Hand-over after the visit to a beach rescue contractor. They build and mend their own field equipment, and want a rescue quadcopter: a lifeguard flies it by video to a swimmer in trouble and drops a flotation aid. They expect to need 40 a year.

The aid is already chosen. It is a water-fired, self-inflating buoy, packed as a soft roll 250 mm long and up to 90 mm across, and it counts as 0.5 kg. It must drop on command even with wet sand about, and never at switch-on. Nothing left hanging may reach a rotor.

What they ask for:
- 15 minutes of hover on a charge with the buoy aboard. They like to land with a fifth of the charge left.
- A swimmer 300 m out reached within a minute, against 8 m/s of wind.
- No more than 4.5 kg ready to fly.
- No more than 900 mm square with the propellers turning and 400 mm high, to stand ready in the patrol trailer.
- A steadied camera that looks from the horizon to straight down, and to both sides without turning the aircraft. A fixed heat picture ahead goes out on its own channel.
- Their ground sets use 2.4 GHz for control and main video, and 5.8 GHz for the second picture.
- Landings on firm sand or a board, sometimes on one foot first at twice the aircraft's weight. The battery must stay put in a 3 g jolt.
- Salt spray and blown sand, but no ditching.
- Battery change and buoy reload by hand, without tools. Propellers, legs and arms must be replaceable singly with hand tools.
- Easy to see against sea and sky.

We have the usual small-aircraft shop: machining, sheet work, plastics forming, printing, rubber and composite suppliers, circuit assembly, coating, and trade sources for motors, radios and fasteners.

## Design

**What fifteen minutes asks of the rotors**

I budget 4.2 kg with the buoy, which is 41 N, or 10.3 N a rotor. The propeller's size decides the hover time. With 340 mm propellers the ideal power is T^1.5/√(2ρA) = 70 W each. Four make 280 W, and at 55% overall efficiency that is 510 W from the pack. The flight controller, radios and gimbal add 26 W. Power goes inversely with diameter, so 280 mm propellers would take about 620 W. A six-cell pack of 22.8 V and 8 Ah holds 182 Wh, or 146 Wh less a fifth. That gives 16 minutes with the large propellers and 14 with the small, so I take the large. On a 650 mm motor diagonal they cover about 805 mm square.

A 5.7 Ah pack would save 0.3 kg and bring the rotors down to 460 W, but its 130 Wh less a fifth would last only 12.8 minutes. The 8 Ah pack weighs 0.95 kg and is 190 mm long. It stands 58 mm out of the back of its bay, into the shell's open tail, with its latches still at the bay's end. This puts the balance about 9 mm further back than the small pack would, which the rear rotors trim out with 4% more thrust.

The motors are direct-drive outrunners of 350 rpm per volt. I expect about 4,900 rpm in hover. With 70% of the shaft power going into lift, each needs 100 W / 510 rad/s = 0.20 N m, against 0.3 rated. Full thrust is to be 21 N a rotor, twice the weight in all. Torque rises with thrust to 0.40 N m, which is above the rating but under the 0.5 peak, so it is for gusts only. It needs about 7,000 rpm. The pack's nominal 22.8 V gives 8,000 unloaded, but 21 V gives only 7,350, so the full 21 N belongs to a well-charged pack.

Each arm is rolled 3 degrees about its own axis. The sideways part of the thrust, 10.3 × sin 3° = 0.54 N at 325 mm, adds 0.18 N m of yaw torque to the propeller's own 0.20. The lift lost is 0.1%.

**Arms that take a one-footed landing**

Skids under the body would spare the arms, but they would stand beside the camera and the falling buoy. I put a leg under each motor, which gives a track of nearly 450 mm and leaves the belly clear. The price is bending: 82 N on one foot, 217 mm outside the outer clamp, makes 17.8 N m. A 22 × 1 mm carbon tube has a section modulus of 331 mm³, so it sees 54 MPa. Aluminium plugs keep the thin tube round inside its clamps. A dowel near each end sets the roll angle and the length.

The centre is two 2 mm aluminium plates, 30 mm apart, with milled clamps between them. Carbon plate would be lighter, but aluminium also carries off the flight controller's heat through a pad, and at 40 a year both plates come straight off a laser. A moulded one-piece body would need tools, and one broken arm would scrap it.

Each leg slides 15 mm in an acetal bush. The spring gives 5.7 N/mm from 11 N preload, so 82 N takes 12.5 mm; a rubber stop ends the stroke. With the camera looking down, its lens ring stands 46 mm up, and 31 mm at full stroke. The leg housings are printed nylon. That lets me put the 2.4 GHz antennas inside them, well away from the centre frame, though each has its leg's steel spring close by.

**Holding a soft roll and letting it go**

Lengthways and centred, the 250 mm roll would run into the camera's place. I lay it across, skewed by 27 degrees, with its middle some 55 mm behind the centre to offset the camera. Dropping it moves the balance by about 0.5 × 55 / 3.7 = 7 mm, which the rotors trim out.

An elastic silicone loop runs under the roll from an anchor to a thimble held by a 3 mm pin. Two strands of 7 mm² at about 1.2 MPa pull 17 N. The strap's two sides lift with about 25 N, against 15 N for 0.5 kg at 3 g. I considered a hook on the servo's own horn, but 17 N on a 10 mm crank is 0.17 N m held for the whole flight, above the servo's rated 0.15. The pin bears in both cheeks of a fork, so the servo carries nothing until it pulls.

With a sandy friction of 0.6 at the thimble and again at the fork, the pull is 2 × 0.6 × 17 = 20 N. The link slopes by up to 15 degrees and levers the pin against its guide, which makes that about 30 N. The stalled servo gives about 0.45 N m / 10 mm = 45 N near the middle of its 90 degree swing, where it is weakest. The pin travels 14.1 mm and clears the fork's gap by 0.7 mm. The freed loop is 100 mm long, and the nearest rotor is about 115 mm from its anchor. The release board passes the servo's pulses only while a guard line is armed.

**Keeping the picture steady**

The camera hangs under the shell's nose on four rubber balls, with pan, roll and tilt motors of 0.02 N m each. If 100 g sits 4 mm off the tilt axis, it asks 0.004 N m; 150 g on roll asks 0.006. Pan carries no weight when level. If I take 0.2 kg at 40 mm, 0.02 N m reaches 180 degrees/s in 50 ms. Flat leads run through the hollow shafts, and a coil of 3.5 turns takes up the pan axis's ±320 degrees. An acetal lock ring releases the whole gimbal without seizing in salt.

The heat camera and the 5.8 GHz sender ride in a unit on the shell's brow. A pilot camera there would have to share the sender, and the heat picture needs that channel to itself. The compass stands on a mast, about 155 mm from the battery leads. At 23.5 A, and 9 mm apart, these disturb it by some 1.8 µT.

**Making, wiring and mending**

The shell is 1.2 mm polycarbonate, vacuum-formed on one tool, trimmed and painted bright pink. Most brackets are nylon from the powder printer, since several of them follow the shell or the roll. Plugs, sliders and motor parts are turned. Only the feet, 160 a year, get a rubber mould. Windings, magnets, propellers, radios and the buoy are bought.

Two 12 AWG leads feed a power board between the plates. A pair and a signal lead run inside each tube to a 20 A speed controller near the motor; full thrust takes about 15 A.

Each arm is built complete with motor and leg. The lower plate gets clamps, boards and release gear, then the arms; the upper plate closes them. Battery bay, radio, gimbal, shell, top unit and mast follow, then battery, buoy, release pin and propellers.

**Against the brief**

- Buoy of 0.5 kg: met for lift at 3 g. Endways only the strap's grip holds the roll, as the holder has no end stops: to be tested. Drop with wet sand: 45 N against 30 N, to be tested on a beach. No drop at switch-on: guarded, to be tested. Loose strap: met at rest, by about 15 mm; its recoil as it lets go is to be tested.
- Fifteen minutes: not shown. 146 Wh at 510 + 26 = 536 W lasts 16.3 minutes and leaves a fifth, only 9% over. At the full 4.5 kg, hover would take 510 × (4.5/4.2)^1.5 + 26 = 592 W and last 14.8 minutes, a miss, so the craft must stay under 4.45 kg or get a larger pack. The efficiency is a guess, and at 4.2 kg anything below 50% would miss, so the hover is to be timed.
- 300 m in a minute: to be tested. At 15 m/s airspeed and 0.08 m² of drag area, drag is 11 N and the tilt 15 degrees.
- Mass: not shown. The 4.2 kg is a budget, 7% under the 4.5 allowed; the parts and wiring are to be added up and the first craft weighed. Size: met, 805 mm square against 900, and 340 mm high against 400.
- Camera: met for range, with 30 degrees up, 90 down and both sides. Steadiness in flight is to be tested. The loaded buoy blocks the level view astern. The heat picture has a sender to itself, apart from the main video.
- Radio bands: met by the units chosen; range to be tested.
- One-foot landing: met in tube and spring for an upright load, even at 4.5 kg, where 88 N gives 58 MPa, against some 300 for such a tube in compression, and takes 13.5 mm of the 15 mm stroke. A sideways one also twists the arm against its dowels and bends the printed leg: to be tested. The flat of each sole is only about 16 mm across, so soft sand will swallow it; there it must land on a board.
- Battery at 3 g: met. 28 N on two barbs, each bearing on about 19 mm², is 0.7 MPa, where printed nylon yields at about 40.
- Spray and sand: to be tested. The frame is open from below, and the tube plugs are bare aluminium inside carbon, so their bond line must stay whole. Before release the plugs must be anodised and the open boards coated; the model has neither yet.
- Battery change by hand: met. Hand reload: missed, as it can't be done safely. The servo works the pin, so a reload needs the power on, with hands below the rotors. The rotors need a plug of their own that is pulled by hand first and leaves the release live. Still to be worked out are a place for it within reach, its leads for the rotors' 60 A, and a rotor rail on the power board apart from the rest. Single replacement: met, but a leg's lamp lead must be undone and its antenna lead freed at the radio, under the shell, and drawn out through the arm, and an arm needs mast, top unit, shell, gimbal, bay and upper plate off first.
- Visibility: the pink is chosen to stand out, but that is still to be judged at sea.

One risk stays with any quadcopter: if a motor fails, it comes down. It must keep well to one side of the swimmer and everyone else, on the way out and back as well as at the drop. There it must be the upwind side, so that the buoy drifts toward the swimmer.

The model that follows has no rotor plug yet. Release waits for it, and for the plugs' anodising and the boards' coating.

design.py (build123d, millimetres) builds the pieces and their assembly, and ends with product, the parts list, where each made piece names the folder of its shop programs. Its other words: bodies: what moves as one, the first standing still; joins: how the copies of a body hold; joints: a tree, each at 0 in the pose drawn; after: joints that move first; holds_by: the pair that keeps a setting, or hand, or load; lifted: off the floor for this move; stops: copies that meet at the end of a range; loops: pins that close a linkage; followers: pushed along until they touch; springs: their two ends; cables: drawn only; order: each copy with the way it comes from, and how far; show: about six seconds of the product at work; comes_out: pulls right out; pushed: stays until it is moved on; yearly: how many are made in a year; spec: the ratings, loads, sizes and flows of such a product; drives: what moves each axis; tools: tool points with their payload; balances: it walks, flies, swims or balances. Part 1 of 4:

FILE: design.py
"""Beach rescue quadcopter with a ball camera and a droppable buoy. x toward the nose, y to the left, z up."""

import functools
import math

from build123d import *


LEAD = 0.3  # lead-in chamfer of bores and shaft ends
BOND = 0.05  # play of a bonded seat
SQUEEZE = 0.2  # a rubber sleeve is this much wider than its hole
CLEAR = {2: 2.2, 2.5: 2.7, 3: 3.4}  # clearance holes by thread
PITCH = {2: 0.4, 2.5: 0.45, 3: 0.5}
SINK_D = 4.5  # countersink for an ISO 10642 M2 head
INSERT_L = 4  # heat-set inserts

# Layout
ARM_Z = 163  # height of the arm axes
MOTOR_R = 325
ARM_ANGLES = (45, 135, 225, 315)
ARM_CANTS = (-3, 3, -3, 3)  # each arm is rolled so that its thrust helps the yaw torque
PROP_ANGLES = (110, 5, 7, -5)

# Centre frame
PLATE_T, PLATE_GAP = 2, 30
FLOOR_Z, ROOF_Z = ARM_Z - PLATE_GAP / 2, ARM_Z + PLATE_GAP / 2  # inner faces of the plates
BELLY_Z, BACK_Z = FLOOR_Z - PLATE_T, ROOF_Z + PLATE_T  # outer faces
PLATE_X, PLATE_Y = 78, 86
PLATE_QUARTER = [(PLATE_X, 51, 8), (95, 68, 4), (68, 95, 4), (59, PLATE_Y, 8)]
END_SPACER, SIDE_SPACER_Y = (70, 22), 48
CLAMP_AT = (64, 108)  # along the arm
CLAMP_W, CLAMP_L, CLAMP_GAP, CLAMP_SCREW_Y = 36, 10, 0.4, 14.5
CLAMP_H = (PLATE_GAP - CLAMP_GAP) / 2
ARM_PIN_D, ARM_PIN_L, ARM_PIN_HOLE = 3, 6, 3.1  # a dowel under each end of an arm sets its cant and its length
LEAD_SLOT = (53, 0, 16, 34)  # x, y, length, width: battery and radio leads
MAST_LEAD_HOLE = (4, -66, 12, 14)
SERVO_LEAD_HOLE = (39, 74, 14, 10)
REAR_WINDOW, SIDE_WINDOW, ARM_WINDOW = (-46, 0, 36, 44), (3, 69, 48, 20), (86, 28, 24)  # these lighten the plates
EDGING_T = 0.8  # rubber edging of the leads' openings

# Arm
TUBE_D, TUBE_BORE, TUBE_L, TUBE_END = 22, 20, 280, 12  # the tube ends 12 beyond the motor axis
CLAMP_BORE = TUBE_D + 0.05
PLUG_D, PLUG_BORE, ROOT_PLUG_L, END_PLUG_L = TUBE_BORE - BOND, 16, 58, 50
ROOT_PLUG = [(PLUG_BORE / 2, -1.5, 0.5), (10.8, -1.5), (10.8, 0), (PLUG_D / 2, 0), (PLUG_D / 2, ROOT_PLUG_L, 0.5), (PLUG_BORE / 2, ROOT_PLUG_L, 0.5)]
END_PLUG = [(PLUG_BORE / 2, 0, 0.5), (PLUG_D / 2, 0), (PLUG_D / 2, END_PLUG_L, 0.5), (PLUG_BORE / 2, END_PLUG_L, 0.5)]
ROOT_PIN_X, END_PIN_X, PIN_SLOT_W = CLAMP_AT[0] - MOTOR_R, -17.5, 3.2
ROOT_PIN_Z, END_PIN_Z = ROOT_PIN_X - TUBE_END + TUBE_L, TUBE_END - END_PIN_X  # from each end of the tube
ESC_L, ESC_W, ESC_T, ESC_X, ESC_PLAY = 36, 17, 1.6, -19, 0.4
MOTOR_PLUG = (11, 11, 5)  # an MR30 keyed plug in its socket
MOUNT_IN, MOUNT_OUT, MOUNT_W, MOUNT_TOP, MOUNT_LOW, MOUNT_BULGE = -21, 19, 26, 13, -17.5, 14
MOUNT_BLEND, MOUNT_EDGE, SLIT_W, PINCH_X, PINCH_Z = 7, 1, 2, 2, -14.3
MOUNT_LEAD, LEG_TAP_L = 0.5, 9
MOTOR_SEAT_Z, ACCESS_D = 11.8, 6.2  # the motor screws go in through the tube's bore
PHASE_D, NOTCH_L, NOTCH_W, NOTCH_R, SLEEVE_L = 2.3, 4, 8.5, 1.8, 4  # three 18 AWG leads lie side by side in a notch
PHASE_X = MOUNT_OUT - NOTCH_L / 2
# The motor floats between a rubber pad and four rubber washers. Its screws clamp steel sleeves, which set the washers' squeeze
# and pass the mount without touching it
PAD_T, PAD_L, LIMITER_D, LIMITER_L, LIMITER_HOLE, RUBBER_WASHER = 1, 40, 4, 3, 4.6, (6, 1, 4)
LIMITER_Z = MOUNT_TOP + PAD_T - LIMITER_L

# Rotor motor, from the foot of its base. Profiles are (radius, height, chamfer).
BEARING_BORE, BEARING_D, BEARING_W = 4, 9, 4  # 684 bearing
SEAT_D, SHOULDER_BORE = BEARING_D - 0.01, 7.8  # an N7 seat
MOTOR_D, MOTOR_PCD = 42, 25
MOTOR_BEARINGS = (2, 16)
STATOR_D, STATOR_BORE, STATOR_H, STATOR_Z = 35, 12, 10, 9
BASE_FLOOR, BASE_RIM, BASE_WALL, BASE_HUB_D = 4, 8, 1, 14
SCALLOP_D, SCALLOP_R, SCALLOP_DEPTH = 16, 21.5, 6
RING_Z, RING_TOP, RING_BORE, RING_PRESS = 8.5, 22, 40, 0.05
BELL_INSIDE, BELL_TOP, PROP_Z = 23, 26, 28
VENT_D, VENT_PCD, VENTS = 6, 28, 6
PROP_SCREW_X, HUB_D, HUB_H, HUB_CAP_H, HUB_CAP_SEAT, HEAD_BORE, WAVE_T = 7, 27, 8, 6, 2.5, 8.5, 0.5
HUB_PIN_ANGLE, HUB_PIN_DEPTH = 60, 3  # two dowels drive a propeller, and stand to the side that only its own hand fits
PIN_SEAT = 2 + BOND  # for a bonded 2 mm dowel
SHIM_T, CLIP_T, CLIP_GROOVE, CLIP_D, COLLAR_D, PRESS = 0.2, 0.6, 0.65, 3.2, 5.5, 0.03
CLIP_Z = MOTOR_BEARINGS[0] - SHIM_T - CLIP_T


def bearing_seats(low, high):
    """The bore of a motor base from its top down: two 684 seats with a shoulder between them."""
    r = SEAT_D / 2
    return [(r, high + BEARING_W, 0.2), (r, high), (SHOULDER_BORE / 2, high), (SHOULDER_BORE / 2, low + BEARING_W), (r, low + BEARING_W)]


MOTOR_BASE = [(8.5, 0), (MOTOR_D / 2, 0, 2.5), (MOTOR_D / 2, BASE_RIM), (BASE_HUB_D / 2, BASE_RIM), (BASE_HUB_D / 2, STATOR_Z),
              (STATOR_BORE / 2 - BOND / 2, STATOR_Z),
              (STATOR_BORE / 2 - BOND / 2, MOTOR_BEARINGS[1] + BEARING_W, LEAD), *bearing_seats(*MOTOR_BEARINGS), (SEAT_D / 2, MOTOR_BEARINGS[0], 0.2),
              (8.5, MOTOR_BEARINGS[0])]
FLUX_RING = [(RING_BORE / 2, RING_Z), (MOTOR_D / 2, RING_Z), (MOTOR_D / 2, RING_TOP), (RING_BORE / 2, RING_TOP, LEAD)]
MOTOR_BELL = [(18.5, 19.5), ((RING_BORE + RING_PRESS) / 2, 19.5, LEAD), ((RING_BORE + RING_PRESS) / 2, RING_TOP), (MOTOR_D / 2, RING_TOP),
              (MOTOR_D / 2, BELL_TOP, 2), (10.5, BELL_TOP),
              (10.5, PROP_Z, LEAD), (BEARING_BORE / 2, PROP_Z), (BEARING_BORE / 2, BELL_INSIDE, LEAD), (18.5, BELL_INSIDE)]
MOTOR_SHAFT = [(0, 0.3), (BEARING_BORE / 2, 0.3, 0.2), (BEARING_BORE / 2, MOTOR_BEARINGS[1] + BEARING_W), (COLLAR_D / 2, MOTOR_BEARINGS[1] + BEARING_W),
               (COLLAR_D / 2, BELL_INSIDE),
               (BEARING_BORE / 2 + PRESS / 2, BELL_INSIDE), (BEARING_BORE / 2 + PRESS / 2, PROP_Z + 4, 0.5), (0, PROP_Z + 4)]
HUB_CAP = [(0, 0), (HUB_D / 2, 0, LEAD), (HUB_D / 2, HUB_CAP_H, 1.5), (0, HUB_CAP_H)]
PROP_PITCH, PROP_STEEPEST = 114, 20
BLADE = [(10, 14, 4.4), (22, 20, 3.8), (38, 29, 3), (58, 34, 2.6), (85, 32, 2.2), (115, 27, 1.8), (142, 20, 1.4), (161, 13, 1.1), (170, 5, 0.8)]  # radius, chord, thickness

# Leg, from the arm axis under the motor
LEG_TOP, LEG_COLLAR, LEG_END, LEG_W = -20, -102, -162.8, 20
NOSE_X, NOSE_TIP_W, SPIGOT_L = 27, 15, 4
BLADE_TOP, BLADE_LOW = (26, -27), (13.5, LEG_COLLAR)  # outer face of the antenna blade
BLADE_SLOPE = math.degrees(math.atan2(BLADE_TOP[0] - BLADE_LOW[0], BLADE_TOP[1] - BLADE_LOW[1]))
COVER_L, COVER_T = 75, 1
ANTENNA = (60, 10, 0.8)
ANTENNA_POCKET_DEPTH, DRAIN_W = 2, 3  # spray that runs down the lead's duct leaves the pocket at the blade's foot
LEG_SCREW_X, LEG_SCREW_Y, SEAT_T, SEAT_END, LEG_WASHER = (-16, -3.5), 10, 5, 0, (6, 0.5, 2.7)
SEAT_Z = MOUNT_LOW - SEAT_T
LEG_HOLE_D = 2.9  # ISO 273 medium, for a printed seat on a drilled mount
# The coaxial lead's duct (x, z), open toward the mount down to the seat
DUCT, DUCT_W = [(MOUNT_OUT - 1, -5), (21.3, -5), (24.5, -22), (24.3, -32), (21, -32), (21, MOUNT_LOW), (MOUNT_OUT - 1, MOUNT_LOW)], 3
LENS = (20, 9, 2.5)
LAMP_BOARD, LAMP_X, LAMP_PADS = (17, 10, 1), 22.5, (0, 2.2)
POST_D, COLLAR_OUT, COLLAR_H = 15, 17, 7.5
SLIDER_D, STROKE, FOOT_TOP, FOOT_PEG_D, FOOT_PEG_END = 10, 15, -136, 9, -156
NECK_TOP, NECK_D = -124, (13, 11.5)  # the foot's tapered neck
BUSH_D, BUSH_L, BUSH_LIP, BUSH_STEP_D, BUSH_STEP_L = 12, 30, 1, 14, 6
SLIDER_HEAD_D, SLIDER_HEAD_H = 11.6, 2  # it lands on the bush and keeps the slider in
SLIDER_TOP = LEG_COLLAR + BUSH_L + SLIDER_HEAD_H
SPRING_TOP, SPRING_D, SPRING_WIRE, SPRING_COILS, SPRING_FREE = -23, 11, 1.6, 12, 49  # 5.7 N/mm: 11 N fitted, 98 N at the bump stop
BUMP_D, BUMP_L, BUMP_SEAT = 6, 12, 3  # rubber in the slider's head, which meets a peg in the leg
BUMP_Z = SLIDER_TOP - BUMP_SEAT
KEEPER_Z, KEEPER_X = -98.5, -11.6  # the screw that keeps the bush in; its tip stays short of the slider
LEG_BUSH = [(SLIDER_D / 2, -BUSH_LIP), (8, -BUSH_LIP, LEAD), (8, 0), (BUSH_STEP_D / 2, 0), (BUSH_STEP_D / 2, BUSH_STEP_L, LEAD), (BUSH_D / 2, BUSH_STEP_L),
            (BUSH_D / 2, BUSH_L, LEAD), (SLIDER_D / 2, BUSH_L)]  # its sharp lower edge scrapes the sand off
LEG_SLIDER = [(0, FOOT_PEG_END), (FOOT_PEG_D / 2, FOOT_PEG_END, 1), (FOOT_PEG_D / 2, NECK_TOP), (SLIDER_D / 2 - 0.05, NECK_TOP + 1),
              (SLIDER_D / 2 - 0.05, SLIDER_TOP - SLIDER_HEAD_H), (SLIDER_HEAD_D / 2, SLIDER_TOP - SLIDER_HEAD_H), (SLIDER_HEAD_D / 2, SLIDER_TOP, LEAD),
              (0, SLIDER_TOP)]
FOOT_RIBS, RIB_PITCH, FOOT_CORE_D, RIB_D, SOLE_D, SOLE_H = 4, 4.8, 14, 19, 21, 7.5
FOOT_BORE = FOOT_PEG_D - 0.4

# Battery bay and boards
BATTERY, BATTERY_REAR, BATTERY_Z = (190, 80, 45), -158, 183.5  # it stands out of the bay, into the shell's open tail
BATTERY_FRONT = BATTERY_REAR + BATTERY[0]
BAY_REAR, BAY_WALL, BAY_PLAY, BAY_TOP = -100, 2, 0.4, 229.5
BAY_IN = BATTERY[1] / 2 + BAY_PLAY
BAY_RIBS, BAY_RIB_PITCH, BOLD_RIBS, RIB_H = 6, 3, (-80, -72), 28
BATTERY_PAD, BATTERY_GAP, DECK_PADS = (8, 40, 1.5), 1, (-40, 18)  # foam presses the pack down and back onto its barbs
BAY_END, BAY_END_T = BATTERY_FRONT + BATTERY_GAP, 3
# The pack's two latches are pinched by the hand that draws it out
LATCH_Z, LATCH_H, LATCH_ROOT, LATCH_T, LATCH_GAP, BARB_X, BARB_L, BARB, FINGER_END = 193, 12, -45, 3, 5, -80, 6, 2, -86
LATCH_END, LATCH_WELL = -103, 15  # the well behind each latch is for the fingertip
SOCKET, SOCKET_Z, SOCKET_SCREW_Y, SOCKET_EAR_X, SOCKET_BOSS_H = (9, 26, 12), 205, 17, 7, 3
BLADE_SIZE, BLADE_X, BLADE_Y = (26, 1, 6), -3, 4.5  # the socket's two contacts go 10 into the pack's
DATA_PIN, DATA_PINS = (1, 22), (-9.2, -7.2, 7.2, 9.2)  # the pack reports charge, cell voltages and temperature
RAIL_X, RAIL_SCREW_Y, RAIL = (-45, 25), 45.5, (8, 100, 4)
RADIO, RADIO_SCREW_Y = (60, 46, 16), 16
CONTROLLER, CONTROLLER_SCREW, CONTROLLER_BOSS, CONTROLLER_PAD = (44, 44, 12), 18, 0.8, (28, 40, 1)
BOARD_T, STANDOFF_L = 1.6, 8
POWER_BOARD, POWER_CORNER, POWER_SCREW = 76, 12, (13, 33)
INLET_X, INLET_D, TONGUE_END, TONGUE_W = 54, 4.4, 60, 30  # the battery's leads are soldered into a tongue under their slot
VOLTS = 22.8
OUTLETS = {"controller": (-33, 0), "release": (0, 33), "radio": (32.5, -12.5), "sender": (32.5, 12.5), "gimbal": (0, -33)}  # on the power board
RELEASE_PLUGS = {"supply": (8, -9), "command": (-8, -9), "servo": (14, 10)}
RELEASE_BOARD, RELEASE_BOARD_Y, RELEASE_SCREW_X = (46, 28), 69, 19

# Shell: control points from tail to nose, each row from the spine down the left flank
SHELL_T, SHELL_PLAY = 1.2, 0.5  # a formed wall may come out thicker
SHELL_NET = [
    [(-165, 0, 119), (-166, 20, 119), (-162, 42, 120), (-153, 63, 120), (-140, 84, 120), (-126, 102, 118), (-116, 116, 113)],
    [(-157, 0, 152), (-157, 20, 152), (-153, 41, 153), (-145, 60, 157), (-132, 79, 158), (-117, 98, 153), (-104, 113, 117)],
    [(-149, 0, 184), (-148, 19, 183), (-143, 38, 183), (-134, 56, 187), (-121, 77, 191), (-105, 98, 188), (-92, 112, 120)],
    [(-145, 0, 237), (-141, 18, 238), (-133, 35, 230), (-120, 51, 206), (-106, 75, 198), (-93, 102, 191), (-80, 111, 120)],
    [(-114, 0, 243), (-112, 23, 241), (-108, 46, 235), (-96, 61, 213), (-83, 82, 196), (-76, 103, 187), (-66, 109, 118)],
    [(-63, 0, 259), (-62, 28, 256), (-62, 54, 242), (-56, 73, 215), (-50, 90, 194), (-46, 101, 172), (-42, 108, 119)],
    [(-15, 0, 276), (-15, 30, 270), (-14, 56, 250), (-12, 75, 218), (-10, 89, 193), (-8, 100, 168), (-5, 108, 120)],
    [(40, 0, 286), (39, 31, 279), (37, 56, 256), (35, 73, 224), (34, 87, 198), (34, 100, 174), (34, 109, 121)],
    [(87, 0, 266), (86, 29, 261), (81, 52, 243), (76, 67, 217), (74, 85, 201), (72, 104, 188), (68, 112, 121)],
    [(132, 0, 249), (129, 24, 245), (121, 43, 230), (109, 59, 211), (100, 79, 200), (93, 104, 194), (86, 114, 122)],
    [(169, 0, 234), (163, 20, 230), (152, 38, 217), (136, 53, 200), (122, 73, 193), (110, 98, 185), (98, 116, 120)],
    [(178, 0, 197), (173, 20, 194), (161, 40, 186), (148, 58, 171), (137, 78, 162), (122, 99, 152), (109, 117, 117)],
    [(187, 0, 120), (183, 22, 120), (172, 45, 120), (159, 66, 119), (146, 86, 119), (132, 104, 118), (121, 119, 112)],
]
# The lower edge seen from the side (x, z, radius): tail lip, rear arch, climbing rim, front arch, nose.
# The front arch's corner has the trimming cutter's radius
SHELL_RIM = [(-175, 154, 0), (-146, 154, 7), (-136, 180, 20), (-120, 189, 30), (-89, 189, 14), (-71, 128, 14), (68, 160, 14), (87, 191, 14), (143, 190, 10),
             (149, 181, 7), (195, 181, 0)]
# Half of the battery opening seen from above (x, y, radius), and its sill
SHELL_WINDOW = [(-175, 43, 0), (-136, 43, 20), (-107, 73, 40), (-84, 88, 30), (-50, 88, 15), (-50, 62, 10), (-70, 55, 30), (-111, 42, 40), (-137, 18, 22)]
SILL_Z = 182
POST_X, POST_SCREW_Y, POST_W, POST_H, POST_PAD, DRIVER_HOLE = -32, 78, 10, 8, (22, 14), 7
BROW_SCREWS, BROW_HOLE_D, BROW_LEAD_X, BROW_LEAD_D = (74, 100), 7, 87, 9
# The top unit's rear spigot stands in a round seat and its front one in a slot; its screws' holes are ISO 273 coarse
BROW_SPIGOT_D, BROW_SEAT_D, BROW_SLOT_L, BROW_SCREW_HOLE = 6, 6.4, 7.4, 3.6

# Mast
MAST = (-9, -76)
MAST_HOLE_D, ROD_D, ROD_Z, ROD_TOP, MAST_FOOT_H, DISC_Z, DISC_D = 19, 4, 204, 321, 20, 326, 62
# Two dowels clock the foot, and its set screw bears on a flat of the stud, so the compass always comes back to its heading
MAST_PIN_X, MAST_PIN_DEPTH, FOOT_TAP_L, MAST_SOCKET_D = 5.8, 4, 7.5, 11
STUD_BORE, STUD_L, STUD_D, STUD_FLAT, STUD_FLAT_W, STUD_FLAT_Z = 5, 9, 7, 1.8, 4, -4.5
STUD_SEAT_Z = MAST_FOOT_H - STUD_L - 0.5
MAST_FOOT = [(0, 0), (8, 0, LEAD), (8, 6), (MAST_SOCKET_D / 2, 8.5), (MAST_SOCKET_D / 2, MAST_FOOT_H, 0.5), (0, MAST_FOOT_H)]
MAST_STUD = [(0, -STUD_L), (STUD_BORE / 2 - 0.03, -STUD_L, 0.5), (STUD_BORE / 2 - 0.03, 0), (STUD_D / 2, 0), (STUD_D / 2, 13, 1), (0, 13)]
HEAD_COLLAR_D, HEAD_SCREW_Z = 7, -11.5
MAST_HEAD = [(0, -14), (HEAD_COLLAR_D / 2, -14, LEAD), (HEAD_COLLAR_D / 2, -4), (6, -1.5), (15, -1.5), (15, 0), (0, 0)]

# Top unit
UNIT_W, UNIT_SHELF, UNIT_PERCH = 30, 278, 286
UNIT_SIDE = [(40, 270), (40, 282), (53, 286), (50, 292), (50, 302), (65, 302), (65, UNIT_SHELF), (109, UNIT_SHELF), (109, UNIT_PERCH), (123, UNIT_PERCH),
             (126, 273), (121, 258), (130, 250), (130, 240)]
SENDER, SENDER_X = (42, 28, 24), 87
SENDER_PAD, PAD_GAP = (24, 20, 1.5), 1  # foam under the clamp's toe, squeezed by a third
UNIT_CLAMP_X, SMA_X, SMA_D, SMA_L = 57, 18, 6.35, 5  # the antenna screws onto an SMA socket, 1/4-36
CHEEK = [(67, 278, 1), (97, 265, 2), (104, 264, 2), (119, 299, 3), (111, 302, 3), (101, 282, 3), (67, 284, 1)]
CHEEK_T, CHEEK_SCREWS = 1.5, [(92, 273), (102.5, 273)]
UNIT_CLAMP_W, UNIT_SCREWS, UNIT_CLAMP_SCREW, UNIT_PILOT = 22, [(56, 288), (117, 273)], (-2, 6), 2.4  # bright screws in the flanks

# Gimbal
PAN_X, TILT_X, LENS_Z = 114, 126, 77
DAMPER_PITCH, DAMPER_H, DAMPER_NECK, DAMPER_SAG = 54, 14, 6, 2
DAMPER_END = DAMPER_H / 2 + PLATE_T + 1.5
CRADLE_Z = BACK_Z - DAMPER_H - PLATE_T  # underside of the sprung plate
CASE_Z, CASE_TOP, CASE_D, CASE_BORE, CASE_FLOOR, FLANGE_D, FLANGE_T = 146, 156, 44, 40, 2, 50, 3
KEY_HOLE, KEY_DEPTH, LOCK_RELIEF, LOCK_H = 2.1, 2, 3, 10
LOCK_THREAD, LOCK_PITCH, LOCK_D, SOCKET_PCD, KEY_R = 52, 1.5, 57, 44, 22.5
SOCKET_H, CASE_H, SOCKET_BORE = CRADLE_Z - CASE_TOP, CASE_TOP - CASE_Z, 36
GIMBAL_SOCKET = [(SOCKET_BORE / 2, -1.5), (CASE_BORE / 2 - 0.05, -1.5, 0.5), (CASE_BORE / 2 - 0.05, 0), (LOCK_THREAD / 2, 0, 1), (LOCK_THREAD / 2, SOCKET_H, 1),
                 (SOCKET_BORE / 2, SOCKET_H)]
CONTACT, CONTACT_X, CONTACT_Z, CONTACT_EAR_Y, CONTACT_EAR_T = (4, 10), -15, 160, 8, 2  # spring pins that mate as the gimbal locks
CONTACT_PIN, CONTACT_COLLAR, CONTACT_PITCH = (1, 11), (1.6, 2), 2  # two rows of five, moulded in, with tails for the leads
TAIL_HOLE, DRAG_RING = 8.6, (58, 1.5, 52.5)
LEDGE_BORE, LEDGE_Z, LEDGE_SCREW_Y, PAN_BOARD_D = 31, 4, 17.5, 39.5  # the controller's seat
GIMBAL_CASE = [(TAIL_HOLE / 2, 0), (CASE_D / 2, 0, 1), (CASE_D / 2, CASE_H - FLANGE_T), (FLANGE_D / 2, CASE_H - FLANGE_T), (FLANGE_D / 2, CASE_H, LEAD),
               (CASE_BORE / 2, CASE_H, LEAD), (CASE_BORE / 2, LEDGE_Z), (LEDGE_BORE / 2, LEDGE_Z), (LEDGE_BORE / 2, CASE_FLOOR), (TAIL_HOLE / 2, CASE_FLOOR)]
LOCK_RING = [(CASE_D / 2 + 0.2, -3), (LOCK_D / 2, -3, 0.8), (LOCK_D / 2, LOCK_H, 0.5), (LOCK_THREAD / 2, LOCK_H), (LOCK_THREAD / 2, 0), (CASE_D / 2 + 0.2, 0)]
# Its three motors, from the back of the base
SMALL_D, SMALL_H, SMALL_FLANGE, SMALL_SCREW_X, SMALL_BEARINGS = 26, 16, 4, 9, (2, 8)
SMALL_STATOR_D, SMALL_STATOR_BORE, SMALL_STATOR_H, SMALL_STATOR_Z, SMALL_BELL_BORE, SMALL_BELL_INSIDE, WIRE_BORE = 20, 11, 4, 6, 24.4, 13, 2.6
SMALL_BASE = [(SMALL_D / 2, 0, LEAD), (SMALL_D / 2, SMALL_FLANGE), (6.3, SMALL_FLANGE), (6.3, SMALL_STATOR_Z),
              (SMALL_STATOR_BORE / 2 - BOND / 2, SMALL_STATOR_Z),
              (SMALL_STATOR_BORE / 2 - BOND / 2, SMALL_BEARINGS[1] + BEARING_W, 0.2), *bearing_seats(*SMALL_BEARINGS), (SEAT_D / 2, 0, LEAD)]
SMALL_BELL = [(SMALL_BELL_BORE / 2, 4.5, 0.2), (SMALL_D / 2, 4.5), (SMALL_D / 2, SMALL_H, 0.5), (BEARING_BORE / 2, SMALL_H),
              (BEARING_BORE / 2, SMALL_BELL_INSIDE, LEAD), (SMALL_BELL_BORE / 2, SMALL_BELL_INSIDE)]
# The shaft's nose pilots what the bell carries. Its tail takes a DIN 471 circlip, and reaches through the arm to hold the encoder's magnet level with the chip
SHAFT_NOSE, SHAFT_TAIL, RING_MAGNET, ENCODER_R, BOARD_HOLE = 2, 7.5, (7.5, 2.5), 6.3, 9
SMALL_CLIP_T, SMALL_CLIP_GROOVE, SMALL_CLIP_D = 0.4, 0.5, 3.8
SMALL_CLIP_Z = SMALL_BEARINGS[0] - SHIM_T - SMALL_CLIP_GROOVE
SMALL_SHAFT = [(WIRE_BORE / 2, -SHAFT_TAIL), (BEARING_BORE / 2, -SHAFT_TAIL, 0.2), (BEARING_BORE / 2, SMALL_BEARINGS[1] + BEARING_W),
               (COLLAR_D / 2, SMALL_BEARINGS[1] + BEARING_W), (COLLAR_D / 2, SMALL_BELL_INSIDE), (BEARING_BORE / 2 + PRESS / 2, SMALL_BELL_INSIDE),
               (BEARING_BORE / 2 + PRESS / 2, SMALL_H + SHAFT_NOSE, LEAD), (WIRE_BORE / 2, SMALL_H + SHAFT_NOSE)]
SMALL_LEAD_Y, SMALL_LEAD_D = 8.5, 2.3  # the phase leads' way
# A loose ring in the pan cup has a tab for a pin of the case and one for a pin of the cup
PAN_PIN_R, PAN_PIN_OUT, IDLER_BORE, IDLER_D, IDLER_H, IDLER_TAB, IDLER_NOTCH = 14.5, 2, 27, 31.2, 15.5, 5.6, 2.5
BAR_W, BAR_T, BAR_END = 13, 4, 12
AXIS_BOARD_D, DRIVER_SCREW, TAIL_SLOT = 21, (5.5, 4.3), 4.6
CAP_SCREW, CAP_LUG_T, PAN_CAP_SCREW_Y = (-14, 4.2), 3, 4
PAN_D, PAN_FLOOR, HUB_T, SLEEVE_FLOOR, CAP_D, CAP_H, CAP_WALL, PAN_CAP_FLOOR = 35, 5.5, 5.5, 1.5, 30, 11, 1.2, 1.5
GROOVE_W, GROOVE_DEPTH, GROOVE_ANGLE, HUB_BORE = 2.5, 2.5, 208, 4.1  # the lead's way out of a hub
LINER = (WIRE_BORE - 2 * BOND, SHAFT_TAIL + SMALL_H + HUB_T - GROOVE_DEPTH, 2.2)  # the lead touches no metal in shaft and hub
FLEX_T, FLEX_W = 0.3, 2  # a flat lead whose bare end passes the liner
SLACK_TURNS, SLACK_OUT, SLACK_IN, SLACK_Z = 3.5, 12, 5.5, 3.1  # the pan lead's coil, which stands clear above the encoder's chip
PAN_ARM_Z = CASE_Z - SMALL_H - PAN_FLOOR  # top of the pan arm
ROLL_X = 70.5  # front of the pan arm's foot
YOKE_X = ROLL_X + SLEEVE_FLOOR + SMALL_H + HUB_T  # back of the yoke
YOKE_Y, YOKE_BEND = 28, 13
PAN_ARM = [(PAN_X + BAR_END, PAN_ARM_Z, 0), (85, PAN_ARM_Z, 9), (ROLL_X - BAR_T, 103, 9), (ROLL_X - BAR_T, LENS_Z - BAR_END, 0), (ROLL_X, LENS_Z - BAR_END, 0),
           (ROLL_X, 99.5, 5),
           (88.5, PAN_ARM_Z - BAR_T, 5), (PAN_X + BAR_END, PAN_ARM_Z - BAR_T, 0)]
PAN_CUP = [(HUB_BORE / 2, 0), (PAN_D / 2, 0), (PAN_D / 2, PAN_FLOOR + SMALL_H - 0.5, LEAD), (16, PAN_FLOOR + SMALL_H - 0.5, LEAD), (16, PAN_FLOOR),
           (HUB_BORE / 2, PAN_FLOOR)]
ROLL_SLEEVE_L, SLEEVE_PILOT = 15, 2.5
ROLL_SLEEVE = [(TAIL_HOLE / 2, 0), (CAP_D / 2, 0), (CAP_D / 2, ROLL_SLEEVE_L, 0.8), (13.5, ROLL_SLEEVE_L), (13.5, SLEEVE_FLOOR + SLEEVE_PILOT + 0.5),
               (SMALL_D / 2 + 0.05, SLEEVE_FLOOR + SLEEVE_PILOT), (SMALL_D / 2 + 0.05, SLEEVE_FLOOR), (TAIL_HOLE / 2, SLEEVE_FLOOR)]
ROLL_STOP, ROLL_PIN_R, ROLL_PIN_L, ROLL_STEP = 50, 14.4, 14, 2.5  # a dowel in the yoke meets a step in the sleeve's rim at 50 degrees either way
ROLL_STEP_Y = ROLL_PIN_R * math.cos(math.radians(ROLL_STOP)) - 1
ROLL_HUB = [(HUB_BORE / 2, 0), (12, 0, 0.5), (12, HUB_T, LEAD), (HUB_BORE / 2, HUB_T)]
PIVOT_FLANGE, PIVOT_COLLAR, PIVOT_SPIGOT = 4, 5, 2
IDLE_FLOAT = 0.6  # the idle bearing is bonded where the yoke sets it
IDLE_SEAT_Y = YOKE_Y - PIVOT_COLLAR - BEARING_W - IDLE_FLOAT
IDLE_PIVOT = [(0, -PIVOT_SPIGOT), (TAIL_SLOT / 2 - 0.05, -PIVOT_SPIGOT, LEAD), (TAIL_SLOT / 2 - 0.05, 0), (12, 0, LEAD), (12, PIVOT_FLANGE, LEAD),
              (COLLAR_D / 2, PIVOT_FLANGE), (COLLAR_D / 2, PIVOT_COLLAR), (BEARING_BORE / 2, PIVOT_COLLAR),
              (BEARING_BORE / 2, PIVOT_COLLAR + BEARING_W, LEAD), (0, PIVOT_COLLAR + BEARING_W)]
BALL_R, BALL_WALL, BALL_CHEEK_D, BALL_CHEEK_Y, SNOUT_D, SNOUT_L = 26.5, 1.5, 31, 27.2, 38, 26
BALL_SCREWS = [(15, -14.5), (-15, 14.5)]  # x, z
STOP_R, TILT_STOPS, TILT_WASHER = 9, (-45, 115), (5, 0.3, 2.2)
CAMERA, BARREL_D, GLASS = (24, 16, 24), 17, (30, 1.5)
LENS_RING = [(16.5, 0, 0.2), (SNOUT_D / 2, 0), (SNOUT_D / 2, 4.5, 0.6), (13.5, 4.5), (13.5, 3.5), (GLASS[0] / 2 + 0.1, 3.5), (GLASS[0] / 2 + 0.1, 2), (16.5, 2)]

# Buoy, holder and release, in the holder's frame: x along the strap, y along the buoy
HOLDER_AT, HOLDER_SKEW = (-66, -18), -27
BUOY_Z, BUOY_R, WAIST_R = 102.5, 38, 32  # the strap draws the roll in
# Sections of the roll, whose far end is folded flat: y, half width, half height, middle (x, z), lean
BUOY_ROWS = [(-103, 45, 37, (-1, 6), 0), (-80, 43, 36, (0, 6), 0), (-42, 37, 34, (0, 4), 0), (0, WAIST_R, WAIST_R, (0, BUOY_R - WAIST_R), 0),
             (55, 35, 34, (0, 4), 0), (100, 34, 35, (7, 2), 0), (130, 24, 36, (19, -1), -15), (147, 9, 38, (29, -3), -22)]
INFLATOR_AT, TAB_AT, HOOK_AT, MOUTH_TUBE_AT = (9, 17), (-20, -13), (11, -6), (-14, 12)  # x, z from the buoy's axis
BUCKLE, BUCKLE_AT, LOOP_AT, LOOP_D, HOOK_LEAN = (14, 8, 18), (-50, 9), (-37, 34), 28, 22
SADDLES, SADDLE_W, SADDLE_T, HOLDER_T, HOLDER_SEAT = (-40, 55), 68, 4, 4.5, 3
# The strap is an elastic loop, 100 long when it lies flat. Stretched to twice that it pulls about 17 N on a thin or a fat roll,
# and let go it is too short to reach a rotor
STRAP_W, STRAP_T, STRAP_FLAT, EYE_L, EYE_HEEL, TIE_W = 7, 1, 100, 12, 2, 2.5
ANCHOR, ANCHOR_D, LUG_GAP, LUG_T = (-47, 136.5), 6, 8, 3.5
PIN_AT, PIN_D, PIN_BORE = (94, 134.5), 3, 3.3
THIMBLE_D, THIMBLE_W, THIMBLE_CORE, THIMBLE_GROOVE, THIMBLE_MOUTH = 14, 9, 10, 7.2, 0.8
FORK_W, FORK_GAP, FORK_CHEEK, FORK_GUIDE, FORK_SCREWS = 10, 9.4, 4, 16, (9, 16)
CRADLE_R, CRADLE_LIP, CRADLE_WAY = 7.2, 9.5, 200  # the thimble is pushed into this seat to reload, and leaves it the way the strap pulls
PIN_TIP, PIN_POINT, PIN_CONE, PIN_NECK, PIN_EYE, PIN_END, PIN_FLAT = -8.7, 1.4, 2.2, 21, 27, 30, 1.5
RELEASE_PIN = [(0, PIN_TIP), (PIN_POINT / 2, PIN_TIP), (PIN_D / 2, PIN_TIP + PIN_CONE), (PIN_D / 2, PIN_NECK), (3, PIN_NECK), (3, PIN_END, 0.5), (0, PIN_END)]
THIMBLE = [(PIN_BORE / 2, -THIMBLE_W / 2, THIMBLE_MOUTH), (THIMBLE_D / 2, -THIMBLE_W / 2, 0.2), (THIMBLE_D / 2, THIMBLE_W / 2, 0.2),
           (PIN_BORE / 2, THIMBLE_W / 2, THIMBLE_MOUTH)]
THIMBLE_AT = (PIN_AT[0], PIN_AT[1] - (PIN_BORE - PIN_D) / 2)  # it hangs on the pin
# The servo's output is at the end away from the fork, so that a long link pulls nearly in line with the pin
CRANK, HORN_SWING, LINK_L, LINK_W, LINK_T, LINK_EYE, PIVOT_L = 10, 90, 34, 7, 1.5, 3.2, 2
SERVO, SERVO_Z, SERVO_AXIS, SERVO_EAR_X, SERVO_EARS = (29.5, 14, 30), 135.5, 7.5, 12, (-25, 10.5)
HORN_X = PIN_AT[0] + PIN_FLAT + PIVOT_L
CRANK_DY, CRANK_Z = CRANK * math.sin(math.radians(HORN_SWING / 2)), SERVO_Z - CRANK * math.cos(math.radians(HORN_SWING / 2))
LINK_SLOPE = math.degrees(math.asin((PIN_AT[1] - CRANK_Z) / LINK_L))
CRANK_Y = PIN_EYE + LINK_L * math.cos(math.radians(LINK_SLOPE))
SERVO_Y = CRANK_Y + CRANK_DY
BRACKET_T = 3

UP = (Align.CENTER, Align.CENTER, Align.MIN)
DOWN = (Align.CENTER, Align.CENTER, Align.MAX)
CUT = Mode.SUBTRACT
HOLDER = Pos(*HOLDER_AT) * Rot(0, 0, HOLDER_SKEW)


def polar(r, angle):
    return r * math.cos(math.radians(angle)), r * math.sin(math.radians(angle))


def under_holder(x, y):
    """A point of the holder's frame in the aircraft's."""
    return tuple((HOLDER * Pos(x, y)).position)[:2]


def both_sides(x, y):
    return [(x, y), (x, -y)]


MOTOR_HOLES = [polar(MOTOR_PCD / 2, a) for a in (45, 135, 225, 315)]
PROP_HOLES = [(PROP_SCREW_X, 0), (-PROP_SCREW_X, 0)]
VENT_HOLES = [polar(VENT_PCD / 2, (k + 0.5) * 360 / VENTS) for k in range(VENTS)]
HUB_PINS = {hand: [polar(PROP_SCREW_X, hand * HUB_PIN_ANGLE + a) for a in (0, 180)] for hand in (1, -1)}
LEG_HOLES = [at for x in LEG_SCREW_X for at in both_sides(x, LEG_SCREW_Y)]
SMALL_HOLES = [(SMALL_SCREW_X, 0), (-SMALL_SCREW_X, 0)]
DRIVER_HOLES, LEDGE_HOLES = [DRIVER_SCREW, (-DRIVER_SCREW[0], -DRIVER_SCREW[1])], both_sides(0, LEDGE_SCREW_Y)
CAP_HOLES, PAN_CAP_HOLES, CONTACT_HOLES = both_sides(*CAP_SCREW), both_sides(0, PAN_CAP_SCREW_Y), both_sides(CONTACT_X, CONTACT_EAR_Y)
CONTACT_PINS = [(CONTACT_X + side * CONTACT_PITCH / 2, k * CONTACT_PITCH) for side in (1, -1) for k in range(-2, 3)]
CONTROLLER_HOLES = both_sides(CONTROLLER_SCREW, CONTROLLER_SCREW) + both_sides(-CONTROLLER_SCREW, CONTROLLER_SCREW)
MAST_PINS = [(MAST_PIN_X, 0), (-MAST_PIN_X, 0)]
CLAMP_HOLES = [tuple((Rot(0, 0, a) * Pos(r, y)).position)[:2] for a in ARM_ANGLES for r in CLAMP_AT for y in (CLAMP_SCREW_Y, -CLAMP_SCREW_Y)]
FRONT_SPACERS, REAR_SPACERS, SIDE_SPACERS = both_sides(*END_SPACER), both_sides(-END_SPACER[0], END_SPACER[1]), both_sides(0, SIDE_SPACER_Y)
SPACERS = FRONT_SPACERS + SIDE_SPACERS + REAR_SPACERS
POWER_HOLES = both_sides(*POWER_SCREW) + both_sides(-POWER_SCREW[0], POWER_SCREW[1])
STANDOFFS = POWER_HOLES + [(x, RELEASE_BOARD_Y) for x in (RELEASE_SCREW_X, -RELEASE_SCREW_X)]
FORK_HOLES = [under_holder(PIN_AT[0], y) for y in FORK_SCREWS]
BRACKET_HOLES = [FRONT_SPACERS[0], CLAMP_HOLES[13]]  # the servo's bracket shares a spacer's and a clamp's thread
BELLY_HOLES = [at for at in CLAMP_HOLES + FRONT_SPACERS + SIDE_SPACERS if at not in BRACKET_HOLES]
DECK_HOLES, RADIO_HOLES = ([at for x in RAIL_X for at in both_sides(x, y)] for y in (RAIL_SCREW_Y, RADIO_SCREW_Y))
POST_HOLES = both_sides(POST_X, POST_SCREW_Y)
DAMPERS = [at for x in (DAMPER_PITCH / 2, -DAMPER_PITCH / 2) for at in both_sides(x, DAMPER_PITCH / 2)]
SOCKET_HOLES = [polar(SOCKET_PCD / 2, a) for a in (0, 120, 240)]


def chamfered(profile):
    """The corners of a profile, with each chamfer as two points."""
    points = []
    for before, here, after in zip([profile[-1], *profile], profile, [*profile[1:], profile[0]]):
        corner = Vector(*here[:2])
        ends = [corner + (Vector(*p[:2]) - corner).normalized() * here[2] for p in (before, after)] if len(here) > 2 else [corner]
        points += [(p.X, p.Y) for p in ends]
    return points


def half_section(profile):
    """The sketch that is revolved about z."""
    with BuildSketch(Plane.XZ) as sketch:
        Polygon(*chamfered(profile), align=None)
    return sketch.sketch


def outline(corners, plane=Plane.XY):
    """A polygon whose corners (x, y, radius) are rounded."""
    with BuildSketch(plane) as sketch:
        Polygon(*[c[:2] for c in corners], align=None)
        for c in corners:
            if len(c) > 2 and c[2]:
                fillet(sketch.vertices().sort_by_distance((*c[:2], 0))[0], c[2])
    return sketch.sketch


def mirrored(half):
    """The corners of an outline that is symmetric about x."""
    return [*half, *[(x, -y, r) for x, y, r in reversed(half)]]


def circles(places, d, plane=Plane.XY):
    with BuildSketch(plane) as sketch:
        with Locations(*places):
            Circle(d / 2)
    return sketch.sketch


def countersunk(places, plane, depth):
    """What is cut for M2 countersunk screws whose heads lie flush with the plane."""
    with BuildPart() as holes:
        with Locations(*[plane * Pos(*at) for at in places]):
            Cylinder(CLEAR[2] / 2, depth, align=DOWN)
            Cone(CLEAR[2] / 2, SINK_D / 2, (SINK_D - CLEAR[2]) / 2, align=DOWN)
    return holes.part


def turned(profile):
    """A piece that is all lathe work."""
    with BuildPart() as piece:
        revolve(half_section(profile), Axis.Z)
    return piece.part


def disc(d, h, bore=0):
    with BuildPart() as piece:
        Cylinder(d / 2, h, align=UP)
        if bore:
            Cylinder(bore / 2, h, align=UP, mode=CUT)
    return piece.part


def slab(length, width, height, corner):
    with BuildPart() as piece:
        with BuildSketch():
            RectangleRounded(length, width, corner)
        extrude(amount=height)
    return piece.part


# ---------------------------------------------------------------- standard parts
HEADS = {("ISO7380", 2.5): (4.7, 1.4), ("ISO7380", 3): (5.7, 1.65), ("ISO4762", 2.5): (4.5, 2.5), ("ISO4762", 3): (5.5, 3), ("ISO7045", 2): (4, 1.6),
         ("TAPPING", 2.2): (4.2, 1.8), ("TAPPING", 2.9): (5.5, 2.4)}


@functools.cache
def make_screw(standard, d, length):
    across, high = HEADS[standard, d]
    crown = [(across / 2, high, 0.25)] if standard == "ISO4762" else [(across / 2, high / 4), (across * 0.42, high * 0.65), (across * 0.27, high)]
    with BuildPart() as screw:
        revolve(half_section([(0, -length), (d / 2, -length, d / 8), (d / 2, 0), (across / 2, 0), *crown, (0, high)]), Axis.Z)
        with BuildSketch(Plane.XY.offset(high)):
            if standard.startswith("ISO7045") or standard == "TAPPING":
                Rectangle(across / 2, 0.5)
                Rectangle(0.5, across / 2)
            else:
                RegularPolygon(d / 3, 6, major_radius=False)
        extrude(amount=-high * 0.6, mode=CUT)
    return screw.part


def socket_screw(profile, key):
    """A screw without a raised head; its origin is in its top."""
    with BuildPart() as screw:
        revolve(half_section(profile), Axis.Z)
        with BuildSketch():
            RegularPolygon(key / 2, 6, major_radius=False)
        extrude(amount=-0.7 * key, mode=CUT)
    return screw.part


@functools.cache
def make_countersunk_screw(length):
    """ISO 10642, M2."""
    return socket_screw([(0, -length), (1, -length, 0.2), (1, 1 - SINK_D / 2), (SINK_D / 2, 0), (0, 0)], 1.3)


def make_set_screw():
    """ISO 4026, M3 x 4."""
    return socket_screw([(0, -4), (1.5, -4, 0.35), (1.5, 0), (0, 0)], 1.5)


def make_insert(d):
    return turned([(d / 2, -INSERT_L), (d / 2 + 0.5, -INSERT_L), (d / 2 + 0.5, 0), (d / 2, 0)])


def make_dowel(d, length):
    return turned([(0, 0), (d / 2, 0, d / 10), (d / 2, length, d / 10), (0, length)])


def make_bearing_outer():
    return turned([(3, 0), (BEARING_D / 2, 0, LEAD), (BEARING_D / 2, BEARING_W, LEAD), (3, BEARING_W)])


def make_bearing_inner():
    return turned([(BEARING_BORE / 2, 0, 0.15), (2.8, 0), (2.8, BEARING_W), (BEARING_BORE / 2, BEARING_W, 0.15)])


def make_lock_nut():
    """ISO 10511, M3."""
    with BuildPart() as nut:
        with BuildSketch():
            RegularPolygon(5.5 / 2, 6, major_radius=False)
        extrude(amount=2.4)
        Cylinder(2.6, 4, align=UP)
        Cylinder(1.5, 4, align=UP, mode=CUT)
    return nut.part


def make_circlip():
    with BuildPart() as clip:
        with BuildSketch():
            Circle(3.5)
            Circle(CLIP_D / 2, mode=CUT)
            Polygon((0, 1.35), (-4, 1.5), (-4, -1.5), (0, -1.35), align=None, mode=CUT)
        extrude(amount=CLIP_T)
    return clip.part


def make_small_circlip():
    """DIN 471, 4 x 0.4."""
    with BuildPart() as clip:
        with BuildSketch():
            with Locations((0, 0.2)):
                Circle(2.6)
            with Locations((0, -2.6)):
                RectangleRounded(4.2, 2.2, 0.6)
            Circle(SMALL_CLIP_D / 2, mode=CUT)
            Rectangle(0.8, 5, align=(Align.CENTER, Align.MAX), mode=CUT)
            with Locations((1.25, -2.8), (-1.25, -2.8)):
                Circle(0.5, mode=CUT)
        extrude(amount=SMALL_CLIP_T)
    return clip.part


def make_link_pivot():
    """Shoulder screw 3 x 2 with an M2 thread."""
    with BuildPart() as screw:
        revolve(half_section([(0, -3), (1, -3, 0.2), (1, 0), (1.5, 0), (1.5, PIVOT_L), (2.5, PIVOT_L), (2.5, PIVOT_L + 2, LEAD), (0, PIVOT_L + 2)]), Axis.Z)
        with BuildSketch(Plane.XY.offset(PIVOT_L + 2)):
            RegularPolygon(1, 6, major_radius=False)
        extrude(amount=-1.3, mode=CUT)
    return screw.part


# ---------------------------------------------------------------- centre frame
def centre_plate(windows, holes):
    """holes: the places of each diameter."""
    half = [*PLATE_QUARTER, *[(-x, y, r) for x, y, r in reversed(PLATE_QUARTER)]]
    with BuildPart() as plate:
        extrude(outline(mirrored(half)), PLATE_T, dir=(0, 0, 1))
        with BuildSketch():
            for x, y, length, width in windows:
                with Locations((x, y)):
                    RectangleRounded(length, width, 4)
            with PolarLocations(ARM_WINDOW[0], 4, ARM_ANGLES[0]):
                RectangleRounded(*ARM_WINDOW[1:], 6)
            for d, places in holes.items():
                with Locations(*places):
                    Circle(d / 2)
        extrude(amount=PLATE_T, mode=CUT)
    return plate.part


def make_lower_plate():
    x, y, length, width = SIDE_WINDOW
    return centre_plate([SERVO_LEAD_HOLE, REAR_WINDOW, (x, -y, length, width)],
                        {CLEAR[3]: CLAMP_HOLES + SPACERS + STANDOFFS, CLEAR[2.5]: FORK_HOLES, DRIVER_HOLE: POST_HOLES})


def make_upper_plate():
    return centre_plate([LEAD_SLOT, MAST_LEAD_HOLE, REAR_WINDOW, SIDE_WINDOW],
                        {CLEAR[3]: CLAMP_HOLES + SPACERS + POST_HOLES + CONTROLLER_HOLES + [MAST], CLEAR[2]: [(MAST[0] + x, MAST[1]) for x, _ in MAST_PINS]})

def make_edging(opening):
    """Lines an opening of a plate; its origin is on the plate's underside."""
    x, y, length, width = opening
    with BuildPart() as edging:
        for grow, z, high in ((EDGING_T, -EDGING_T, EDGING_T), (0, 0, PLATE_T), (EDGING_T, PLATE_T, EDGING_T)):
            with BuildSketch(Plane((x, y, z))):
                RectangleRounded(length + 2 * grow, width + 2 * grow, 4 + grow)
                RectangleRounded(length - 2 * EDGING_T, width - 2 * EDGING_T, 4 - EDGING_T, mode=CUT)
            extrude(amount=high)
    return edging.part


def clamp_section():
    """Half a tube clamp, seen along the arm: the plate lies on y = 0."""
    with BuildSketch() as sketch:
        Rectangle(CLAMP_W, CLAMP_H, align=(Align.CENTER, Align.MIN))
        with Locations((0, PLATE_GAP / 2)):
            Circle(CLAMP_BORE / 2, mode=CUT)
        chamfer(sketch.vertices().group_by(Axis.Y)[-1], 0.5)
    return sketch.sketch


def half_clamp(hole):
    with BuildPart() as clamp:
        extrude(clamp_section(), CLAMP_L / 2, both=True)
        extrude(circles([(CLAMP_SCREW_Y, 0), (-CLAMP_SCREW_Y, 0)], hole, Plane.XZ), CLAMP_H, both=True, mode=CUT)
    return clamp.part


def arm_pin_seat():
    """Where the arm's dowel meets the lower clamp's bore; z runs into the clamp."""
    way = Vector(polar(1, max(ARM_CANTS) - 90))
    return Plane(Vector(0, PLATE_GAP / 2) + way * CLAMP_BORE / 2, z_dir=way)


def make_lower_clamp():
    """Its dowel hole leans by the cant, toward the chamfered corner; the clamp is turned round for the other cant."""
    with BuildPart() as clamp:
        add(half_clamp(3))  # tapped through
        chamfer(clamp.edges().filter_by(Axis.Z).group_by(Axis.Y)[0].sort_by(Axis.X)[-1], 1)
        extrude(circles([(0, 0)], ARM_PIN_HOLE, arm_pin_seat()), 5, both=True, mode=CUT)
    return clamp.part


def make_upper_clamp():
    return half_clamp(CLEAR[3])


def make_power_board():
    with BuildPart() as board:
        with BuildSketch() as sketch:
            Rectangle(POWER_BOARD, POWER_BOARD)
            chamfer(sketch.vertices(), POWER_CORNER)
            Rectangle(TONGUE_END, TONGUE_W, align=(Align.MIN, Align.CENTER))
            with Locations(*POWER_HOLES):
                Circle(1.6, mode=CUT)
            with Locations(*both_sides(INLET_X, BLADE_Y)):
                Circle(INLET_D / 2, mode=CUT)
        extrude(amount=BOARD_T)
    return board.part


def make_release_board():
    with BuildPart() as board:
        with BuildSketch():
            Rectangle(*RELEASE_BOARD)
            with Locations((RELEASE_SCREW_X, 0), (-RELEASE_SCREW_X, 0)):
                Circle(1.6, mode=CUT)
        extrude(amount=BOARD_T)
    return board.part


def make_controller_pad():
    """Leads the controller's heat into the upper plate; squeezed to the height of the controller's bosses."""
    return slab(*CONTROLLER_PAD, 3)


def make_flight_controller():
    with BuildPart() as case:
        add(slab(*CONTROLLER, 4))
        chamfer(case.edges().group_by(Axis.Z)[0], 1)
        with PolarLocations(CONTROLLER[0] / 2, 4):
            with Locations((0, 0, CONTROLLER[2] / 2)):
                Box(2, 32, 5)  # rows of keyed sockets
        extrude(circles(CONTROLLER_HOLES, 6, Plane.XY.offset(CONTROLLER[2])), CONTROLLER_BOSS)
        extrude(circles(CONTROLLER_HOLES, 3, Plane.XY.offset(CONTROLLER[2] + CONTROLLER_BOSS)), -6, mode=CUT)
    return case.part


def make_battery_bay():
    out, front, high = BAY_IN + BAY_WALL, BAY_END + BAY_END_T, BAY_TOP - BACK_Z
    floor, latch_z = BATTERY_Z - BACK_Z, LATCH_Z - BACK_Z
    with BuildPart() as bay:
        with Locations(((BAY_REAR + front) / 2, 0)):
            Box(front - BAY_REAR, 2 * out, high, align=UP)
        with Locations((BAY_END, 0, floor)):
            Box(200, 2 * BAY_IN, high, align=(Align.MAX, Align.CENTER, Align.MIN), mode=CUT)
        with BuildSketch():  # the floor is a frame
            with Locations((-17, 0)):
                RectangleRounded(88, 54, 8)
            with Locations((-87, 0)):
                RectangleRounded(16, 54, 6)
            with Locations(*[at for at in CLAMP_HOLES if abs(at[1]) < BAY_IN and at[0] < 0]):
                Circle(3.75)
        extrude(amount=floor, mode=CUT)
        for side in (1, -1):
            wall = Plane.XZ.offset(-side * (BAY_IN + BAY_WALL / 2))
            with BuildSketch(wall):  # fine ribs, then two bold ones
                with Locations((BAY_REAR + 2 + BAY_RIB_PITCH * (BAY_RIBS - 1) / 2, high - RIB_H / 2)):
                    with GridLocations(BAY_RIB_PITCH, 1, BAY_RIBS, 1):
                        Rectangle(1.4, RIB_H)
            extrude(amount=2, dir=(0, side, 0))
            with BuildSketch(wall):
                with Locations(*[(x, high - RIB_H / 2) for x in BOLD_RIBS]):
                    Rectangle(2, RIB_H)
            extrude(amount=3.5, dir=(0, side, 0))
            with BuildSketch(wall):  # vents, the barb's window and room for a finger
                with Locations((-10, high - 20)):
                    with GridLocations(9, 1, 6, 1):
                        SlotOverall(28, 4, rotation=90)
                with Locations((BARB_X, latch_z)):
                    Rectangle(BARB_L + 2, LATCH_H + 1, align=(Align.MIN, Align.CENTER))
                with Locations((BAY_REAR, latch_z)):
                    RectangleRounded(2 * (FINGER_END - BAY_REAR), LATCH_H + 4, 4)
            extrude(amount=BAY_WALL / 2, both=True, mode=CUT)
        extrude(circles(DECK_HOLES, 9, Plane.XY.offset(high)), -9)
        extrude(circles(DECK_HOLES, 4, Plane.XY.offset(high)), -INSERT_L - 3, mode=CUT)
        with BuildSketch():  # ears
            with Locations(*both_sides(0, SIDE_SPACER_Y - 1)):
                RectangleRounded(12, 12, 3)
        extrude(amount=floor)
        extrude(circles(SIDE_SPACERS + REAR_SPACERS, CLEAR[3]), floor, mode=CUT)
        extrude(circles(REAR_SPACERS, 6.5, Plane.XY.offset(floor)), -2, mode=CUT)
        front_wall = Plane.YZ.offset(front)
        screws = [(y, SOCKET_Z - BACK_Z) for y in (SOCKET_SCREW_Y, -SOCKET_SCREW_Y)]
        extrude(circles(screws, 6, front_wall), SOCKET_BOSS_H)
        extrude(circles(screws, 1.8, front_wall.offset(SOCKET_BOSS_H)), -SOCKET_BOSS_H - BAY_END_T, mode=CUT)  # the pilot holes run through
        with BuildSketch(front_wall):
            with Locations((0, SOCKET_Z - BACK_Z)):
                Rectangle(SOCKET[1] + 0.5, SOCKET[2] + 0.5)
        extrude(amount=-BAY_END_T, mode=CUT)
    return bay.part


def make_battery():
    length, width, high = BATTERY
    root, barb, end = LATCH_ROOT - BATTERY_REAR, BARB_X - BATTERY_REAR, LATCH_END - BATTERY_REAR
    side, level = width / 2, Plane.XY.offset(LATCH_Z - BATTERY_Z)
    latch = [(root, side - LATCH_T), (root, side), (barb + BARB_L, side), (barb + 1, side + BARB), (barb, side + BARB), (barb, side), (end + 5, side),
             (end + 2, side + BARB), (end, side + BARB), (end, side - LATCH_T)]  # it ends in a lip for the fingers to pull on
    with BuildPart() as pack:
        Box(*BATTERY, align=(Align.MIN, Align.CENTER, Align.MIN))
        fillet(pack.edges().filter_by(Axis.X), 2)
        chamfer(pack.faces().sort_by(Axis.X)[-1].edges(), 1)
        with Locations(*[(root, k * side, LATCH_Z - BATTERY_Z) for k in (1, -1)]):
            Box(root - end + LATCH_WELL, 2 * (LATCH_T + LATCH_GAP), LATCH_H + 1, align=(Align.MAX, Align.CENTER, Align.CENTER), mode=CUT)
        for k in (1, -1):
            extrude(outline([(x, k * y) for x, y in latch], level), LATCH_H / 2, both=True)
        with Locations((length, 0, SOCKET_Z - BATTERY_Z)):
            Box(12, SOCKET[1] - 3, SOCKET[2] - 3, mode=CUT)
            with Locations(*both_sides(BLADE_X - 1, BLADE_Y)):
                Box(*BLADE_SIZE, mode=CUT)
        extrude(circles([(y, SOCKET_Z - BATTERY_Z) for y in DATA_PINS], DATA_PIN[0], Plane.YZ.offset(length)), -13, mode=CUT)
        with BuildSketch(Plane.YZ):  # power button and charge lamps
            with Locations((0, high - 13)):
                Circle(5)
            with Locations((22, high - 13)):
                with GridLocations(5, 1, 4, 1):
                    Circle(1.2)
        extrude(amount=1.5, mode=CUT)
    return pack.part


def make_battery_socket():
    """Its origin is where the battery's front meets it."""
    depth, width, high = SOCKET
    with BuildPart() as socket:
        Box(depth, width, high, align=(Align.MIN, Align.CENTER, Align.CENTER))
        Box(5.5, width - 4, high - 4, align=(Align.MAX, Align.CENTER, Align.CENTER))
        chamfer(socket.faces().sort_by(Axis.X)[0].edges(), 0.8)
        with BuildSketch(Plane.YZ.offset(SOCKET_EAR_X)):
            SlotCenterToCenter(2 * SOCKET_SCREW_Y, 7)
            with Locations((SOCKET_SCREW_Y, 0), (-SOCKET_SCREW_Y, 0)):
                Circle(1.2, mode=CUT)
        extrude(amount=1.5)
        with Locations(*both_sides(BLADE_X, BLADE_Y)):
            Box(*BLADE_SIZE, mode=CUT)
        extrude(circles([(y, 0) for y in DATA_PINS], DATA_PIN[0], Plane.YZ), depth, both=True, mode=CUT)
    return socket.part


def make_socket_blade():
    with BuildPart() as blade:
        Box(*BLADE_SIZE)
    return blade.part


def make_battery_pad():
    return slab(*BATTERY_PAD, 2)


def make_deck():
    with BuildPart() as deck:
        with BuildSketch():
            with Locations((sum(RAIL_X) / 2, 0)):
                RectangleRounded(RAIL_X[1] - RAIL_X[0] + 16, RAIL[1] + 2, 6)
                RectangleRounded(44, 60, 8, mode=CUT)
            with Locations(*DECK_HOLES, *RADIO_HOLES):
                Circle(CLEAR[3] / 2, mode=CUT)
        extrude(amount=PLATE_T)
    return deck.part


def make_rail():
    with BuildPart() as rail:
        Box(*RAIL, align=UP)
        extrude(circles(both_sides(0, RAIL_SCREW_Y), CLEAR[3]), RAIL[2], mode=CUT)
        extrude(circles(both_sides(0, RADIO_SCREW_Y), 3), RAIL[2], mode=CUT)
    return rail.part


def make_radio():
    span = RAIL_X[1] - RAIL_X[0]
    with BuildPart() as radio:
        add(slab(*RADIO, 3))
        add(slab(span + RAIL[0], RADIO[1] - 4, 2, 3))
        with GridLocations(span, 2 * RADIO_SCREW_Y, 2, 2):
            Cylinder(CLEAR[3] / 2, 2, align=UP, mode=CUT)
        with Locations((0, 0, RADIO[2])):
            with GridLocations(1, 5, 1, 8):
                Box(RADIO[0] - 10, 2.5, 2, align=DOWN, mode=CUT)
    return radio.part


# ---------------------------------------------------------------- arm, about the tube's axis under the motor
def pin_holes(heights, side=1):
    """The seats of the arm's dowels in a piece that lies along z."""
    return circles([(0, z) for z in heights], ARM_PIN_D + BOND, Plane.YZ.offset(side * TUBE_D / 2))
